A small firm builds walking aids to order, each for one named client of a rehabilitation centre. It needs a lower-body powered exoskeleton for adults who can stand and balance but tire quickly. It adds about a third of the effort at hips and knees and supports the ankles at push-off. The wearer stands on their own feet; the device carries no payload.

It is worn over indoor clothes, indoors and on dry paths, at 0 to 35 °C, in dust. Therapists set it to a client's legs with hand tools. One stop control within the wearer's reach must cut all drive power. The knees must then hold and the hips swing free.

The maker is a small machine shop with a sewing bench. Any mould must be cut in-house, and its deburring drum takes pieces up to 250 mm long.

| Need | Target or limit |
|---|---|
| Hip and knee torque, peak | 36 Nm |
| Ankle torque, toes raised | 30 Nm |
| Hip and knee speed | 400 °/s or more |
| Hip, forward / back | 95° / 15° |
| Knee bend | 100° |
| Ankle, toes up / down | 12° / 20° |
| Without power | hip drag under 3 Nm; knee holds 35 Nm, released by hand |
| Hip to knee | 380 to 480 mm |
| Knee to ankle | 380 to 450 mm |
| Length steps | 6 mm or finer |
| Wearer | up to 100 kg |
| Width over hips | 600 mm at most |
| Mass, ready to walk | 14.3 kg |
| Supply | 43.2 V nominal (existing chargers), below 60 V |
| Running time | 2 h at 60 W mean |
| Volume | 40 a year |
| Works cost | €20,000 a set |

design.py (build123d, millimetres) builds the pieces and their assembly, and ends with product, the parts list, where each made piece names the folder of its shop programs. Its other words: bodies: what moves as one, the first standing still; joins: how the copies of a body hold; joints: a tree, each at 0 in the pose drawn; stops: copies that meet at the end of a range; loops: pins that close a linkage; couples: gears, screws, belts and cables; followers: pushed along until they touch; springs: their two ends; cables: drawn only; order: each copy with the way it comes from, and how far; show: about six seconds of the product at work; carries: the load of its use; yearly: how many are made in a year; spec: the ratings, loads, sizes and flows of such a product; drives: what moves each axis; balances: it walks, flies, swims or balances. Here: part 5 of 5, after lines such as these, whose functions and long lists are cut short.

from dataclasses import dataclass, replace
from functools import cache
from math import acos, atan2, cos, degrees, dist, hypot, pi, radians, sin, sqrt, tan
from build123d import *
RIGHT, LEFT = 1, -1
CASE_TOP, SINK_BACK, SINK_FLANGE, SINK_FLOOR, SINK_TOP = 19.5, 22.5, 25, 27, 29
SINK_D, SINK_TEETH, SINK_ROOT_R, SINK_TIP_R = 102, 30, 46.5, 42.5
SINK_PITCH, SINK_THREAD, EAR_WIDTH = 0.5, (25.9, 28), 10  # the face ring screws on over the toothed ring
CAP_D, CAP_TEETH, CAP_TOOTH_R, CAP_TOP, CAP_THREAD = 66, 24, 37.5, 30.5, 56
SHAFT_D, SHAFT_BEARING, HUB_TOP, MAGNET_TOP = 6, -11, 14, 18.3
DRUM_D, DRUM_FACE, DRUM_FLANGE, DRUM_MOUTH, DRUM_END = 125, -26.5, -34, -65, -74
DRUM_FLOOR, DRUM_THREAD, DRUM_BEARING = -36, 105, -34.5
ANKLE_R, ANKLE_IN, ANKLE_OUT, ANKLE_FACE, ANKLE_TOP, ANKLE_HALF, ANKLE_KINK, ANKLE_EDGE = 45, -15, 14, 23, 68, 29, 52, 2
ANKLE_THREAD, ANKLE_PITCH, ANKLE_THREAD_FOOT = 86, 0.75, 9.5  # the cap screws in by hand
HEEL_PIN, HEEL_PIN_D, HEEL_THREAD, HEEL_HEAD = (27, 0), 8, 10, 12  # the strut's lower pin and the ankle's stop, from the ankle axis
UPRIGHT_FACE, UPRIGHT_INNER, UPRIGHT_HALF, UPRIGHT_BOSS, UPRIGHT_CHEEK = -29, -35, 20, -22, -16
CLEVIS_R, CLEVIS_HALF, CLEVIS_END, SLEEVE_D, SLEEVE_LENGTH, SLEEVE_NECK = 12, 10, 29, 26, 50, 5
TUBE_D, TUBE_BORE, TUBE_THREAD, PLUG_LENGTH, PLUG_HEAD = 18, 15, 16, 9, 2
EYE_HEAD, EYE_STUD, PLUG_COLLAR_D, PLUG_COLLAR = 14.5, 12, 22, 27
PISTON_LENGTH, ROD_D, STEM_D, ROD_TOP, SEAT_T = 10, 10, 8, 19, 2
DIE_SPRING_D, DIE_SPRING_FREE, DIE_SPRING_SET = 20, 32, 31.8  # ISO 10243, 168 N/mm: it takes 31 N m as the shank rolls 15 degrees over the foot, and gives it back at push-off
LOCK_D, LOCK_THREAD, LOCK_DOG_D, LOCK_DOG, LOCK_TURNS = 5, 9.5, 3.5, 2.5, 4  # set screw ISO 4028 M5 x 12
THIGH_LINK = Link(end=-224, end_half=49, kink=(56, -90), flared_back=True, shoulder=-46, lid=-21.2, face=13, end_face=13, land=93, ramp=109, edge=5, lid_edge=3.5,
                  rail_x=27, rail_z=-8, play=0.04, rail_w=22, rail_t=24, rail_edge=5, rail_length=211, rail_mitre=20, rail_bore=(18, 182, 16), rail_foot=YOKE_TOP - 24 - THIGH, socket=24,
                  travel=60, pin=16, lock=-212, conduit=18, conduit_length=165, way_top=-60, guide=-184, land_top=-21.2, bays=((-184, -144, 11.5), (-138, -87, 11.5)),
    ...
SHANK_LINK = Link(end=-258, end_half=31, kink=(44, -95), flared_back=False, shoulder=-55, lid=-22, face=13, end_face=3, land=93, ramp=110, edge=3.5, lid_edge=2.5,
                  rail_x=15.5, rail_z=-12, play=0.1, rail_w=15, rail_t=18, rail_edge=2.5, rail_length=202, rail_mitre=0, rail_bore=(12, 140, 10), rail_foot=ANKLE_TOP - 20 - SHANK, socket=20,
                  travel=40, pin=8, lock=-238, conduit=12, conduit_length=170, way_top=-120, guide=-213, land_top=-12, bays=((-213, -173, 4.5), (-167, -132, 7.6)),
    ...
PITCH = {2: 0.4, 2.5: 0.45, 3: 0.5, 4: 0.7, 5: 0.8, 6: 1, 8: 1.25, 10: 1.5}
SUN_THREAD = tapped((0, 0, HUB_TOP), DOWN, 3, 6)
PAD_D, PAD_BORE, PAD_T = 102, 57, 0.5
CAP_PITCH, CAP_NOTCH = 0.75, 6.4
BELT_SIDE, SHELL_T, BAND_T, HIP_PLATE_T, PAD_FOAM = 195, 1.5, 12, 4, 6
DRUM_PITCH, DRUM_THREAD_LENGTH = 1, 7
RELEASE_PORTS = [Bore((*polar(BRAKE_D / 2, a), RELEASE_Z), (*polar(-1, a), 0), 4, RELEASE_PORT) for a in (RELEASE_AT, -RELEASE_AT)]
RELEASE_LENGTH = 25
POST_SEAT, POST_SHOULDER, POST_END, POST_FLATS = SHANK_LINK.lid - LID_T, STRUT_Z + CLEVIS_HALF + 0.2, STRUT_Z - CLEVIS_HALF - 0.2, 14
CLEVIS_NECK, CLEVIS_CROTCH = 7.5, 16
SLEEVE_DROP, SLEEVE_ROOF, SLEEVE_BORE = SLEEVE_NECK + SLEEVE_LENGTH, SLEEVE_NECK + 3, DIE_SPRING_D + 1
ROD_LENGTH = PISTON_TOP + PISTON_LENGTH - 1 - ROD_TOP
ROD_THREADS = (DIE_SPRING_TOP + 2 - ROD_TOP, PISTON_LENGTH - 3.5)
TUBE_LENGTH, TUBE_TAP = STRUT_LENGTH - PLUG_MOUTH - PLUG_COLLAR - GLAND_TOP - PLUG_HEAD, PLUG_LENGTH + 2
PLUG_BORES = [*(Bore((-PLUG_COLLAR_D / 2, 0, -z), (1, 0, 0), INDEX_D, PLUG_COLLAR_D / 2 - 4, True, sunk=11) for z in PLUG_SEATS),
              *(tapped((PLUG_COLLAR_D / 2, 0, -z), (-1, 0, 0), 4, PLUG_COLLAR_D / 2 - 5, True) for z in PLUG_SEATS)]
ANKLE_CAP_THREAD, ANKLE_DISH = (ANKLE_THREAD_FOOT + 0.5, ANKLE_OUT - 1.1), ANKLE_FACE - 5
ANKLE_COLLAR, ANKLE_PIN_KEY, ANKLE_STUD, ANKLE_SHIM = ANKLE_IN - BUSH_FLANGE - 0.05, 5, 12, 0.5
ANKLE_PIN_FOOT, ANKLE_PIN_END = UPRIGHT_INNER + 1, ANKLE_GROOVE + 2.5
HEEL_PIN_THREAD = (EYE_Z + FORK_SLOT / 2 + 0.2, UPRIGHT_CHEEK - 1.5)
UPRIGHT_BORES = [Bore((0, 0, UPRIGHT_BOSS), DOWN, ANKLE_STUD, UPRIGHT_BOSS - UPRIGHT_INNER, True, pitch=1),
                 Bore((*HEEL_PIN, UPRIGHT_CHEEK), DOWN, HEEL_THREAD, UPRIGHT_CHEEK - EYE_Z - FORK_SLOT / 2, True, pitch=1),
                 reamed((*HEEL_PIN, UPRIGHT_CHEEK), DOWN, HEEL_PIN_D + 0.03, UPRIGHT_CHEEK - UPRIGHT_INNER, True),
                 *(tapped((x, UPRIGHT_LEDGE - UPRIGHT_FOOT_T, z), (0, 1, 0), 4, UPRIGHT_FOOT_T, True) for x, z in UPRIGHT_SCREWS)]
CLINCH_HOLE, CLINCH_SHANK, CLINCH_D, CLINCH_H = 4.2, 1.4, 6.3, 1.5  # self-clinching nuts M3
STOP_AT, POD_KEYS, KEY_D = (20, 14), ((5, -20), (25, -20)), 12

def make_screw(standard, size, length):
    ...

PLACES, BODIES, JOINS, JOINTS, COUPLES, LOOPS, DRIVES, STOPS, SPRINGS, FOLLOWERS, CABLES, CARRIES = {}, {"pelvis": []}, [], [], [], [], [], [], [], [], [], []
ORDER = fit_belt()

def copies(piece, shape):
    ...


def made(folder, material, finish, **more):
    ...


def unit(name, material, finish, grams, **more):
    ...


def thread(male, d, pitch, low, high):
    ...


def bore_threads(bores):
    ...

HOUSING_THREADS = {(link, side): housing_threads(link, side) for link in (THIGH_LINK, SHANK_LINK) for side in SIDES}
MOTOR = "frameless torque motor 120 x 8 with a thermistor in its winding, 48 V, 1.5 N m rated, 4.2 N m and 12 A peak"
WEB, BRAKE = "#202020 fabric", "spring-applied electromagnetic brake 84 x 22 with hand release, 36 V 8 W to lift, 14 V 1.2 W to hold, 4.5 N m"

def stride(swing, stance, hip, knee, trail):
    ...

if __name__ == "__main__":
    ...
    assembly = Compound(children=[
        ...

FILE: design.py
        *copies("Countersunk screw M4x16", make_screw("ISO10642", 4, 16)),  # Countersunk screw M4x16
        *copies("Countersunk screw M4x20", make_screw("ISO10642", 4, 20)),  # Countersunk screw M4x20
        *copies("Countersunk screw M5x12", make_screw("ISO10642", 5, 12)),  # Countersunk screw M5x12
        *copies("Countersunk screw M5x20", make_screw("ISO10642", 5, 20)),  # Countersunk screw M5x20
        *copies("Set screw M4x3", make_screw("ISO4026", 4, 3)),  # Set screw M4x3
        *copies("Set screw M6x5", make_screw("ISO4026", 6, 5)),  # Set screw M6x5
        *copies("Set screw M6x8", make_screw("ISO4026", 6, 8)),  # Set screw M6x8
    ])

product = {
    "name": "Lower-body powered exoskeleton",
    "yearly": 40,
    "pieces": {
        "Pelvic band": made("pelvic_band", "aluminium 6061-T6", "black anodised aluminium"),
        "Hip plate right": made("hip_plate_right", "aluminium 7075-T6", "black anodised aluminium"),
        "Hip plate left": made("hip_plate_left", "aluminium 7075-T6", "black anodised aluminium"),
        "Rivet nut": unit("blind rivet nut M4, flat head", "aluminium 5052-H32", "aluminium", 0.6, threads=[thread(False, 4, PITCH[4], -9.5, SHELL_T)]),
        "Spacer ring": unit("spacer ring M4, 8 x 1.5", "aluminium 6061-T6", "aluminium", 0.15),
        "Belt shell": made("belt_shell", "fabric", "#dcdcda fabric", inside="black fabric"),
        "Belt pad": made("belt_pad", "foam", "#1c1c1c foam"),
        "Belt binding": unit("hollow padded edge binding 21 x 11", "fabric", "#242424 fabric", 55),
        "Side strap right": made("side_strap_right", "fabric", WEB),
        "Side strap left": made("side_strap_left", "fabric", WEB),
        "Keeper": made("keeper", "fabric", WEB),
        "Eyelet": made("eyelet", "fabric", "#c4c4c2 fabric"),
        "Front strap": made("front_strap", "fabric", WEB),
        "Buckle socket": unit("side-release buckle 50 mm", "acetal (POM)", "#303030 plastic", 16),
        "Buckle plug": unit("side-release buckle 50 mm", "acetal (POM)", "#303030 plastic", 12),
        "Pack box": made("pack_box", "ASA", "black plastic"),
        "Pack lid": made("pack_lid", "aluminium 5052-H32", "black anodised aluminium"),
        "Pack cushion": made("pack_cushion", "foam", "#1c1c1c foam"),
        "Main board": made("main_board", "FR4", "green"),
        "Battery": unit("lithium-ion battery pack 6S 21.6 V 3 Ah 25 A with protection board and thermistor", "PVC", "blue plastic", 300),
        "Stop button": unit("latching stop switch 16 mm, two positive-opening break contacts, 60 V 1 A", "PC", "red plastic", 18, threads=[thread(True, 16, 1, -12, 0)]),
        "Control pod": made("control_pod", "ASA", "black plastic"),
        "Power key": unit("latching push switch 12 mm, 60 V 0.5 A", "PC", "black plastic", 4, threads=[thread(True, KEY_D, 0.75, -8, 0)]),
        "Start key": unit("momentary push switch 12 mm, 60 V 0.5 A", "PC", "black plastic", 4, threads=[thread(True, KEY_D, 0.75, -8, 0)]),
        "Charging socket": unit("keyed panel socket 16 mm with cap, two poles, 60 V 3 A", "PA6", "black plastic", 6, threads=[thread(True, 16, 1, -9, 0)]),
        "Dump resistor": unit("aluminium-housed wirewound resistor 18 ohm 50 W, 250 W for 5 s", "aluminium 6063-T6", "gold anodised aluminium", 32),
        "Clinch nut": unit("self-clinching nut M3 for 1.5 mm sheet", "free-cutting steel 11SMnPb30", "zinc steel", 0.4, threads=[thread(False, 3, PITCH[3], -CLINCH_SHANK, CLINCH_H)]),
        "Thermal fuse": unit("thermal fuse 84 C in a ring lug, 60 V 5 A", "copper", "nickel", 1.5),
        "Dump thermistor": unit("NTC thermistor 10 k in a ring lug", "copper", "nickel", 1),
        "Panel nut M16": unit("panel nut M16 x 1", "brass C360", "nickel", 3, threads=[thread(False, 16, 1, 0, 3)]),
        "Panel nut M12": unit("panel nut M12 x 0.75", "brass C360", "nickel", 1, threads=[thread(False, KEY_D, 0.75, 0, 2)]),
        "Insert M3": {"bought": "INSERT M3x4"},
        "Thigh housing right": made("thigh_housing_right", "aluminium 7075-T6", "brushed aluminium", threads=HOUSING_THREADS[THIGH_LINK, RIGHT]),
        "Thigh housing left": made("thigh_housing_left", "aluminium 7075-T6", "brushed aluminium", threads=HOUSING_THREADS[THIGH_LINK, LEFT]),
        "Shank housing right": made("shank_housing_right", "aluminium 7075-T6", "brushed aluminium", threads=HOUSING_THREADS[SHANK_LINK, RIGHT]),
        "Shank housing left": made("shank_housing_left", "aluminium 7075-T6", "brushed aluminium", threads=HOUSING_THREADS[SHANK_LINK, LEFT]),
        "Thigh lid": made("thigh_lid", "aluminium 6061-T6", "brushed aluminium"),
        "Shank lid right": made("shank_lid_right", "aluminium 6061-T6", "brushed aluminium"),
        "Shank lid left": made("shank_lid_left", "aluminium 6061-T6", "brushed aluminium"),
        "Hip disc": made("hip_disc", "aluminium 7075-T6", "brushed aluminium"),
        "Hip spacer": made("hip_spacer", "aluminium 6061-T6", "black anodised aluminium"),
        "Knee yoke right": made("knee_yoke_right", "aluminium 7075-T6", "brushed aluminium"),
        "Knee yoke left": made("knee_yoke_left", "aluminium 7075-T6", "brushed aluminium"),
        "Harness gasket": made("harness_gasket", "foam", "#1c1c1c foam"),
        "Yoke sleeve": unit("insulating sleeve 5 x 4.2, 34 long", "PVC", "black plastic", 0.3),
        "Sole sleeve": unit("insulating sleeve 4.4 x 3.6, 8 long", "PVC", "black plastic", 0.06),
        "Ankle sleeve": unit("insulating sleeve 5 x 4.2, 19 long", "PVC", "black plastic", 0.2),
        "Slot grommet": unit("grommet edging strip 2 x 0.8, cut to length", "rubber NBR", "black rubber", 0.1),
        "Face ring": made("face_ring", "aluminium 6061-T6", "brushed aluminium", threads=[thread(False, SINK_D, SINK_PITCH, SINK_THREAD[0], SINK_THREAD[1] + 0.1)]),
        "Toothed ring": made("toothed_ring", "aluminium 6061-T6", "black anodised aluminium", threads=[thread(False, CAP_THREAD, CAP_PITCH, SINK_BACK + PAD_T, SINK_FLOOR), thread(True, SINK_D, SINK_PITCH, *SINK_THREAD)]),
        "Centre cap": made("centre_cap", "aluminium 6061-T6", "brushed aluminium", threads=[thread(True, CAP_THREAD, CAP_PITCH, SINK_BACK + 0.6, SINK_FLOOR - 1.1)]),
        "Drive case": made("drive_case", "aluminium 6061-T6", "aluminium"),
        "Ring gear": made("ring_gear", "alloy steel 42CrMo4", "blackened steel"),
        "Planet": made("planet", "case-hardening steel 16MnCr5", "steel"),
        "Hip sun": made("hip_sun", "case-hardening steel 16MnCr5", "steel", threads=[thread(False, 3, 0.5, HUB_TOP - SUN_THREAD.depth, HUB_TOP)]),
        "Knee sun": made("knee_sun", "case-hardening steel 16MnCr5", "steel", threads=[thread(False, 3, 0.5, HUB_TOP - SUN_THREAD.depth, HUB_TOP)]),
        "Carrier": made("carrier", "aluminium 7075-T6", "aluminium"),
        "Carrier cap": made("carrier_cap", "aluminium 7075-T6", "aluminium"),
        "Rotor hub": made("rotor_hub", "aluminium 7075-T6", "aluminium"),
        "Magnet screw": made("magnet_screw", "aluminium 7075-T6", "aluminium", threads=[thread(True, 3, 0.5, HUB_TOP - 5, HUB_TOP - 1.1)]),
        "Stator": unit(MOTOR, "electrical steel M270-35A", "copper", 230),
        "Rotor": unit(MOTOR, "mild steel S235", "nickel", 85),
        "Roller bearing outer ring": unit("crossed-roller bearing RA6008 60 x 76 x 8", "bearing steel 100Cr6", "steel", 48),
        "Roller bearing inner ring": unit("crossed-roller bearing RA6008 60 x 76 x 8", "bearing steel 100Cr6", "steel", 42),
        "Shaft bearing outer ring": {"bought": "BEARING 686"},
        "Shaft bearing inner ring": {"bought": "BEARING 686"},
        "Rotor bearing outer ring": {"bought": "BEARING 6802"},
        "Rotor bearing inner ring": {"bought": "BEARING 6802"},
        "Drum bearing outer ring": {"bought": "BEARING 6805"},
        "Drum bearing inner ring": {"bought": "BEARING 6805"},
        "Ankle bush": unit("flanged polymer plain bearing 16 x 18 x 9, 80 MPa", "PA6-GF30", "dark grey plastic", 1),
        "Ankle shim": unit("shim washer DIN 988 16 x 22 x 0.5", "spring steel", "steel", 0.7),
        "Needle bearing": unit("drawn-cup needle bearing HK0608", "bearing steel 100Cr6", "steel", 2.1),
        "Thrust washer": unit("shim washer DIN 988 6 x 12 x 0.3", "spring steel", "steel", 0.2),
        "Planet pin": unit("hardened dowel pin ISO 8734 6 h6 x 20", "bearing steel 100Cr6", "steel", 4.4),
        "E-clip": {"bought": "DIN6799 5"},
        "Magnet": {"bought": "MAGNET 6x2.5"},
        "Encoder ring": unit("magnetic encoder ring 106 x 94 x 2, absolute", "stainless steel 430", "dark grey plastic", 16),
        "Read head": unit("magnetic encoder read head, absolute, 5 V", "PBT-GF30", "black plastic", 3),
        "Joint seal": unit("NBR face seal 146 x 152.6 x 4", "rubber NBR", "black rubber", 4),
        "Grommet": unit("rubber grommet 2 x 5 x 4", "rubber NBR", "black rubber", 0.2),
        "Drum grommet": unit("rubber grommet 2 x 5 x 6", "rubber NBR", "black rubber", 0.2),
        "Drive board": made("drive_board", "FR4", "green"),
        "Power socket": unit("Micro-Fit 3.0 right-angle header 43650-0610, six ways", "PBT-GF30", "black plastic", 1.4),
        "Power plug": unit("Micro-Fit 3.0 receptacle 43645-0600, six ways", "PA6", "black plastic", 1.2),
        "Bus socket": unit("Micro-Fit 3.0 right-angle header 43650-0710, seven ways", "PBT-GF30", "black plastic", 1.6),
        "Bus plug": unit("Micro-Fit 3.0 receptacle 43645-0700, seven ways", "PA6", "black plastic", 1.4),
        "Thermal pad": made("thermal_pad", "silicone", "grey rubber"),
        "Thigh front rail": made("thigh_front_rail", "aluminium 7075-T6", "brushed aluminium"),
        "Thigh rear rail": made("thigh_rear_rail", "aluminium 7075-T6", "brushed aluminium"),
        "Thigh conduit": made("thigh_conduit", "aluminium 6061-T6", "aluminium"),
        "Thigh liner": made("thigh_liner", "acetal (POM)", "white plastic"),
        "Thigh wiper": made("thigh_wiper", "acetal (POM)", "dark grey plastic"),
        "Gib": made("gib", "stainless spring steel 301", "stainless steel"),
        "Shank front rail": made("shank_front_rail", "aluminium 7075-T6", "brushed aluminium"),
        "Shank rear rail": made("shank_rear_rail", "aluminium 7075-T6", "brushed aluminium"),
        "Shank conduit": made("shank_conduit", "aluminium 6061-T6", "aluminium"),
        "Shank liner": made("shank_liner", "acetal (POM)", "white plastic"),
        "Shank wiper": made("shank_wiper", "acetal (POM)", "dark grey plastic"),
        "Lock screw": unit("dog-point set screw ISO 4028 M5 x 12, 45H, with nylon patch", "alloy steel 42CrMo4", "blackened steel", 1.2, threads=[thread(True, LOCK_D, PITCH[LOCK_D], 0, LOCK_THREAD)]),
        "Drum journal": made("drum_journal", "aluminium 6061-T6", "aluminium"),
        "Drum": made("drum", "aluminium 6061-T6", "polished aluminium", threads=[thread(False, DRUM_THREAD, DRUM_PITCH, DRUM_MOUTH, DRUM_MOUTH + DRUM_THREAD_LENGTH + 1)]),
        "Drum disc": made("drum_disc", "aluminium 6061-T6", "brushed aluminium", threads=[thread(True, DRUM_THREAD, DRUM_PITCH, DRUM_MOUTH + 2, DRUM_MOUTH + DRUM_THREAD_LENGTH - 0.6)]),
        "Brake body": unit(BRAKE, "mild steel S235", "zinc steel", 330, threads=bore_threads(RELEASE_PORTS)),
        "Brake disc": unit(BRAKE, "steel C45", "dark grey plastic", 25),
        "Release screw": unit("knurled thumb screw M4 x 25, cone point, with nylon patch", "aluminium 7075-T6", "red anodised aluminium", 2.8, threads=[thread(True, 4, PITCH[4], -RELEASE_LENGTH, 0)]),
        "Drum plug": unit("rubber blanking plug for a 4.5 hole", "rubber NBR", "grey rubber", 0.1),
        "Torque arm": made("torque_arm", "aluminium 6061-T6", "dark grey anodised aluminium"),
        "Strut post": made("strut_post", "stainless steel 303", "stainless steel", threads=[thread(True, 10, 1.5, POST_SEAT + 3, POST_SEAT + 17)]),
        "Post washer": made("post_washer", "aluminium 6061-T6", "brushed aluminium"),
        "Clevis": made("clevis", "aluminium 6061-T6", "brushed aluminium", threads=[{"male": False, "d": STEM_D, "pitch": PITCH[STEM_D], "from": [0, -CLEVIS_END, 0], "to": [0, -CLEVIS_CROTCH, 0]}]),
        "Strut sleeve": made("strut_sleeve", "aluminium 6061-T6", "brushed aluminium", threads=[thread(False, STEM_D, PITCH[STEM_D], -SLEEVE_ROOF, 0)]),
        "Strut rod": made("strut_rod", "aluminium 7075-T6", "dark grey anodised aluminium", threads=[thread(True, STEM_D, PITCH[STEM_D], -ROD_THREADS[0], 0), thread(True, STEM_D, PITCH[STEM_D], -ROD_LENGTH, ROD_THREADS[1] - ROD_LENGTH)]),
        "Piston": made("piston", "acetal (POM)", "white plastic", threads=[thread(False, STEM_D, PITCH[STEM_D], -PISTON_LENGTH, 0)]),
        "Gland": made("gland", "phosphor bronze", "bronze", threads=[thread(True, TUBE_THREAD, 1, -PLUG_HEAD - PLUG_LENGTH, -PLUG_HEAD - 2)]),
        "Spring seat": made("spring_seat", "aluminium 7075-T6", "dark grey anodised aluminium"),
        "Die spring": unit(f"die spring ISO 10243 red {DIE_SPRING_D} x {DIE_SPRING_FREE}, 168 N/mm", "spring steel", "red paint", 27),
        "Strut plug": made("strut_plug", "aluminium 7075-T6", "brushed aluminium", threads=[thread(True, TUBE_THREAD, 1, -PLUG_COLLAR - PLUG_LENGTH, -PLUG_COLLAR - 2), *bore_threads(PLUG_BORES[2:])]),
        "Strut eye": made("strut_eye", "aluminium 7075-T6", "brushed aluminium"),
        "Eye bush": unit("polymer plain bearing 8 x 10 x 8, 80 MPa", "PA6-GF30", "dark grey plastic", 0.3),
        "Strut tube": made("strut_tube", "aluminium 6061-T6", "brushed aluminium", threads=[thread(False, TUBE_THREAD, 1, z - TUBE_TAP, z) for z in (0, TUBE_TAP - TUBE_LENGTH)]),
        "Strut spring": made("strut_spring", "spring steel", "steel"),
        "Ankle housing right": made("ankle_housing_right", "aluminium 7075-T6", "brushed aluminium", threads=[thread(False, ANKLE_THREAD, ANKLE_PITCH, ANKLE_THREAD_FOOT, ANKLE_OUT)]),
        "Ankle housing left": made("ankle_housing_left", "aluminium 7075-T6", "brushed aluminium", threads=[thread(False, ANKLE_THREAD, ANKLE_PITCH, ANKLE_THREAD_FOOT, ANKLE_OUT)]),
        "Ankle cap": made("ankle_cap", "aluminium 6061-T6", "brushed aluminium", threads=[thread(True, ANKLE_THREAD, ANKLE_PITCH, *ANKLE_CAP_THREAD)]),
        "Ankle pin": made("ankle_pin", "aluminium 7075-T6", "dark grey anodised aluminium", threads=[thread(True, ANKLE_STUD, 1, ANKLE_PIN_FOOT, UPRIGHT_BOSS - 2)]),
        "Heel pin": made("heel_pin", "alloy steel 42CrMo4", "blackened steel", threads=[thread(True, HEEL_THREAD, 1, *HEEL_PIN_THREAD)]),
        "Ankle encoder": unit("magnetic flange encoder 43 mm with load cell inputs, 5 V", "aluminium 6061-T6", "dark grey paint", 14),
        "Upright right": made("upright_right", "aluminium 7075-T6", "black anodised aluminium", threads=bore_threads(UPRIGHT_BORES[:2])),
        "Upright left": made("upright_left", "aluminium 7075-T6", "black anodised aluminium", threads=bore_threads(bore.mirrored() for bore in UPRIGHT_BORES[:2])),
        "Upright pad": made("upright_pad", "foam", "#1c1c1c foam"),
        "Footplate": made("footplate", "aluminium 7075-T6", "black anodised aluminium"),
        "Sole": made("sole", "foam", "#262626 rubber"),  # moulded EVA of 0.2 g/cm3
        "Heel tread": made("heel_tread", "rubber NR", "#262626 rubber"),
        "Toe tread": made("toe_tread", "rubber NR", "#262626 rubber"),
        "Boot upper right": made("boot_upper_right", "rubber NR", "#2a2a2a rubber"),
        "Boot upper left": made("boot_upper_left", "rubber NR", "#2a2a2a rubber"),
        "Instep strap": made("instep_strap", "rubber NR", "#2a2a2a rubber"),
        "Boot hooks right": unit("hook tape 30 mm, self-adhesive, cut to shape", "fabric", WEB, 0.6),
        "Boot hooks left": unit("hook tape 30 mm, self-adhesive, cut to shape", "fabric", WEB, 0.6),
        "Boot loops right": unit("loop tape 30 mm, self-adhesive, cut to shape", "fabric", WEB, 0.6),
        "Boot loops left": unit("loop tape 30 mm, self-adhesive, cut to shape", "fabric", WEB, 0.6),
        "Insole": made("insole", "foam", "#1c1c1c foam"),
        "Collar": unit("padded collar roll 18 mm", "fabric", "#262626 fabric", 6),
        "Force cell": unit("thin-film force sensor 16 x 0.5, 500 N", "PET", "dark grey plastic", 0.3),
        "Cuff shell right": made("cuff_shell_right", "fabric", "#dcdcda fabric", inside="black fabric"),
        "Cuff shell left": made("cuff_shell_left", "fabric", "#dcdcda fabric", inside="black fabric"),
        "Cuff stay right": made("cuff_stay_right", "aluminium 7075-T6", "black anodised aluminium"),
        "Cuff stay left": made("cuff_stay_left", "aluminium 7075-T6", "black anodised aluminium"),
        "Cuff pad right": made("cuff_pad_right", "foam", "#1c1c1c foam"),
        "Cuff pad left": made("cuff_pad_left", "foam", "#1c1c1c foam"),
        "Cuff binding right": unit("foam-cored piping cord 8.5 mm", "fabric", "#242424 fabric", 16),
        "Cuff binding left": unit("foam-cored piping cord 8.5 mm", "fabric", "#242424 fabric", 16),
        "Cuff strap right": made("cuff_strap_right", "fabric", WEB),
        "Cuff strap left": made("cuff_strap_left", "fabric", WEB),
        "Cuff tab right": made("cuff_tab_right", "fabric", WEB),
        "Cuff tab left": made("cuff_tab_left", "fabric", WEB),
        "Cuff hooks": unit("sew-on hook tape 30 x 220", "fabric", WEB, 2.1),
        "Cuff loops": unit("sew-on loop tape 30 x 220", "fabric", WEB, 2.1),
        "Drum circlip": unit("circlip DIN 471 25 x 1.2", "spring steel", "blackened steel", 1.9, flexible=True),
        "Ankle circlip": unit("circlip DIN 471 16 x 1", "spring steel", "blackened steel", 0.7, flexible=True),
        "Stop pin": unit("hardened dowel pin ISO 8734 5 x 16", "bearing steel 100Cr6", "steel", 2.4),
        "Thigh rail pin": {"bought": "ISO2338 4x28"},
        "Shank rail pin": {"bought": "ISO2338 4x22"},
        "Dowel 4x5": {"bought": "ISO2338 4x5"},
        "Dowel 4x16": {"bought": "ISO2338 4x16"},
        "Dowel 4x24": {"bought": "ISO2338 4x24"},
        "Dowel 5x22": {"bought": "ISO2338 5x22"},
        "Cap screw M2x5": {"bought": "ISO4762 M2x5", "finish": "blackened steel"},
        "Cap screw M3x25": {"bought": "ISO4762 M3x25", "finish": "blackened steel"},
        "Cap screw M4x25": {"bought": "ISO4762 M4x25", "finish": "blackened steel"},
        "Cap screw M4x35": {"bought": "ISO4762 M4x35", "finish": "blackened steel"},
        "Button screw M3x6": {"bought": "ISO7380 M3x6"},
        "Button screw M3x8": {"bought": "ISO7380 M3x8"},
        "Nut M3": {"bought": "ISO4032 M3"},
        "Button screw M4x10": {"bought": "ISO7380 M4x10"},
        "Button screw M4x12": {"bought": "ISO7380 M4x12"},
        "Button screw M5x40": {"bought": "ISO7380 M5x40"},
        "Countersunk screw M3x10": {"bought": "ISO10642 M3x10"},
        "Countersunk screw M4x12": {"bought": "ISO10642 M4x12"},
        "Countersunk screw M4x16": {"bought": "ISO10642 M4x16"},
        "Countersunk screw M4x20": {"bought": "ISO10642 M4x20"},
        "Countersunk screw M5x12": {"bought": "ISO10642 M5x12"},
        "Countersunk screw M5x20": {"bought": "ISO10642 M5x20"},
        "Set screw M4x3": {"bought": "ISO4026 M4x3", "finish": "blackened steel"},
        "Set screw M6x5": {"bought": "ISO4026 M6x5", "finish": "blackened steel"},
        "Set screw M6x8": {"bought": "ISO4026 M6x8", "finish": "blackened steel"},
    },
    # Screws and studs are set with medium threadlocker; the lock and release screws have a nylon patch, and the face rings and the struts' index screws go in dry.
    # The gears' teeth and the needle and roller bearings are packed with lithium EP grease, NLGI 2; the face seals' lips and the struts' pins and rods get a film of it. The brakes stay dry.
    "bodies": BODIES, "joins": JOINS, "joints": JOINTS, "stops": STOPS, "loops": LOOPS, "couples": COUPLES, "springs": SPRINGS, "followers": FOLLOWERS, "drives": DRIVES, "carries": CARRIES,
    "balances": True,  # it walks with its wearer, who does the balancing; empty, it is hung up or sat down
    # Supply: two 21.6 V packs in series give 43.2 V, 25 A, through the main board's 20 A fuse. They are charged in place, to 49.8 V (4.15 V a cell) at 2 A, through the capped socket, a 3 A fuse and a diode.
    #   Drive rail 43.2 V, 9 A peak a leg (its two motors draw 12 A each at a lower voltage): each leg has its switch and a 10 A fuse for its 1 mm2 harness. It feeds the bridges and nothing else.
    #   Run rail 43.2 V, 0.5 A: through a 1 A fuse, a switch of its own and the stop button's second contact. It alone feeds the drive boards' gate drivers, their logic and the brake coils; no motor can feed it back.
    #   What the motors feed back goes into the packs; from 50.2 V, under the cells' 50.4, a chopper turns it into the 18 ohm resistor on the lid (140 W, and some 250 J in sitting down), and a suppressor takes the spikes.
    #   The resistor has a 4 A fuse and a thermal fuse in its lead; its thermistor has the controller ease the braking from 60 C.
    #   Logic rails 5 V 0.5 A and 3.3 V 0.2 A: made on each board. The main board has the trunk's inertial sensor, and a buzzer that warns of low packs while there is charge left to sit down.
    # Control pod: the power key switches the logic. The stop button's first contact breaks the gate of all three switches, its second the run rail itself: the motors coast and both brakes close, whatever a switch or a program does.
    #   The gate is latched by the run rail, so after a stop only the start key brings the drives back. The controller reads the rail behind each switch, and bars the start if one has stayed live.
    #   Without power, four turns of the thumb screw behind each knee lift its brake.
    # Each leg: harness (2 x 1 mm2, the run wire and a CAN pair) from the main board to the hip board, and a second from there through the thigh's conduit to the knee board; plugs go on after a cable is through its sleeve.
    # Each drive board: three leads to its motor (12 A peak), a pair to the winding's thermistor, one lead to the read head of the output encoder; its own chip reads the rotor's magnet.
    #   A second thermistor lies between the bridges. The current falls back to the rated one from 80 C in the winding or 48 C on the board, which shares the barrel's metal, and to none at 100 C or 60 C.
    #   One board serves all four joints, so the sockets for the other hand stay free. Its plugs and screws lie open once the face ring is unscrewed.
    # Knee boards only: the brake's lead from the coil output (1 A fuse), which chops the run rail to 36 V 0.22 A to lift the brake and to 14 V to hold it,
    #   and the sensor lead to the ankle encoder, which passes on to the sole's four force cells.
    "cables": CABLES,
    "order": ORDER,
    "show": [{"move": stride("right", "left", 60, 75, 0), "seconds": 1}, {"move": stride("right", "left", 22, 2, -7), "seconds": 0.8}, {"move": stride("right", "left", 0, 0, 0), "seconds": 0.7},
             {"move": stride("left", "right", 60, 75, 0), "seconds": 1}, {"move": stride("left", "right", 22, 2, -7), "seconds": 0.8}, {"move": stride("left", "right", 0, 0, 0), "seconds": 0.7}],
    "spec": {"size": [542, None, 1270], "grams": 14300,
             "volts": 43.2, "watts": 60, "run_hours": 2, "loads": [{"joint": f"right {joint}", "newton_metres": torque} for joint, torque in (("hip", 36), ("knee", 36), ("ankle", 30))]},
}
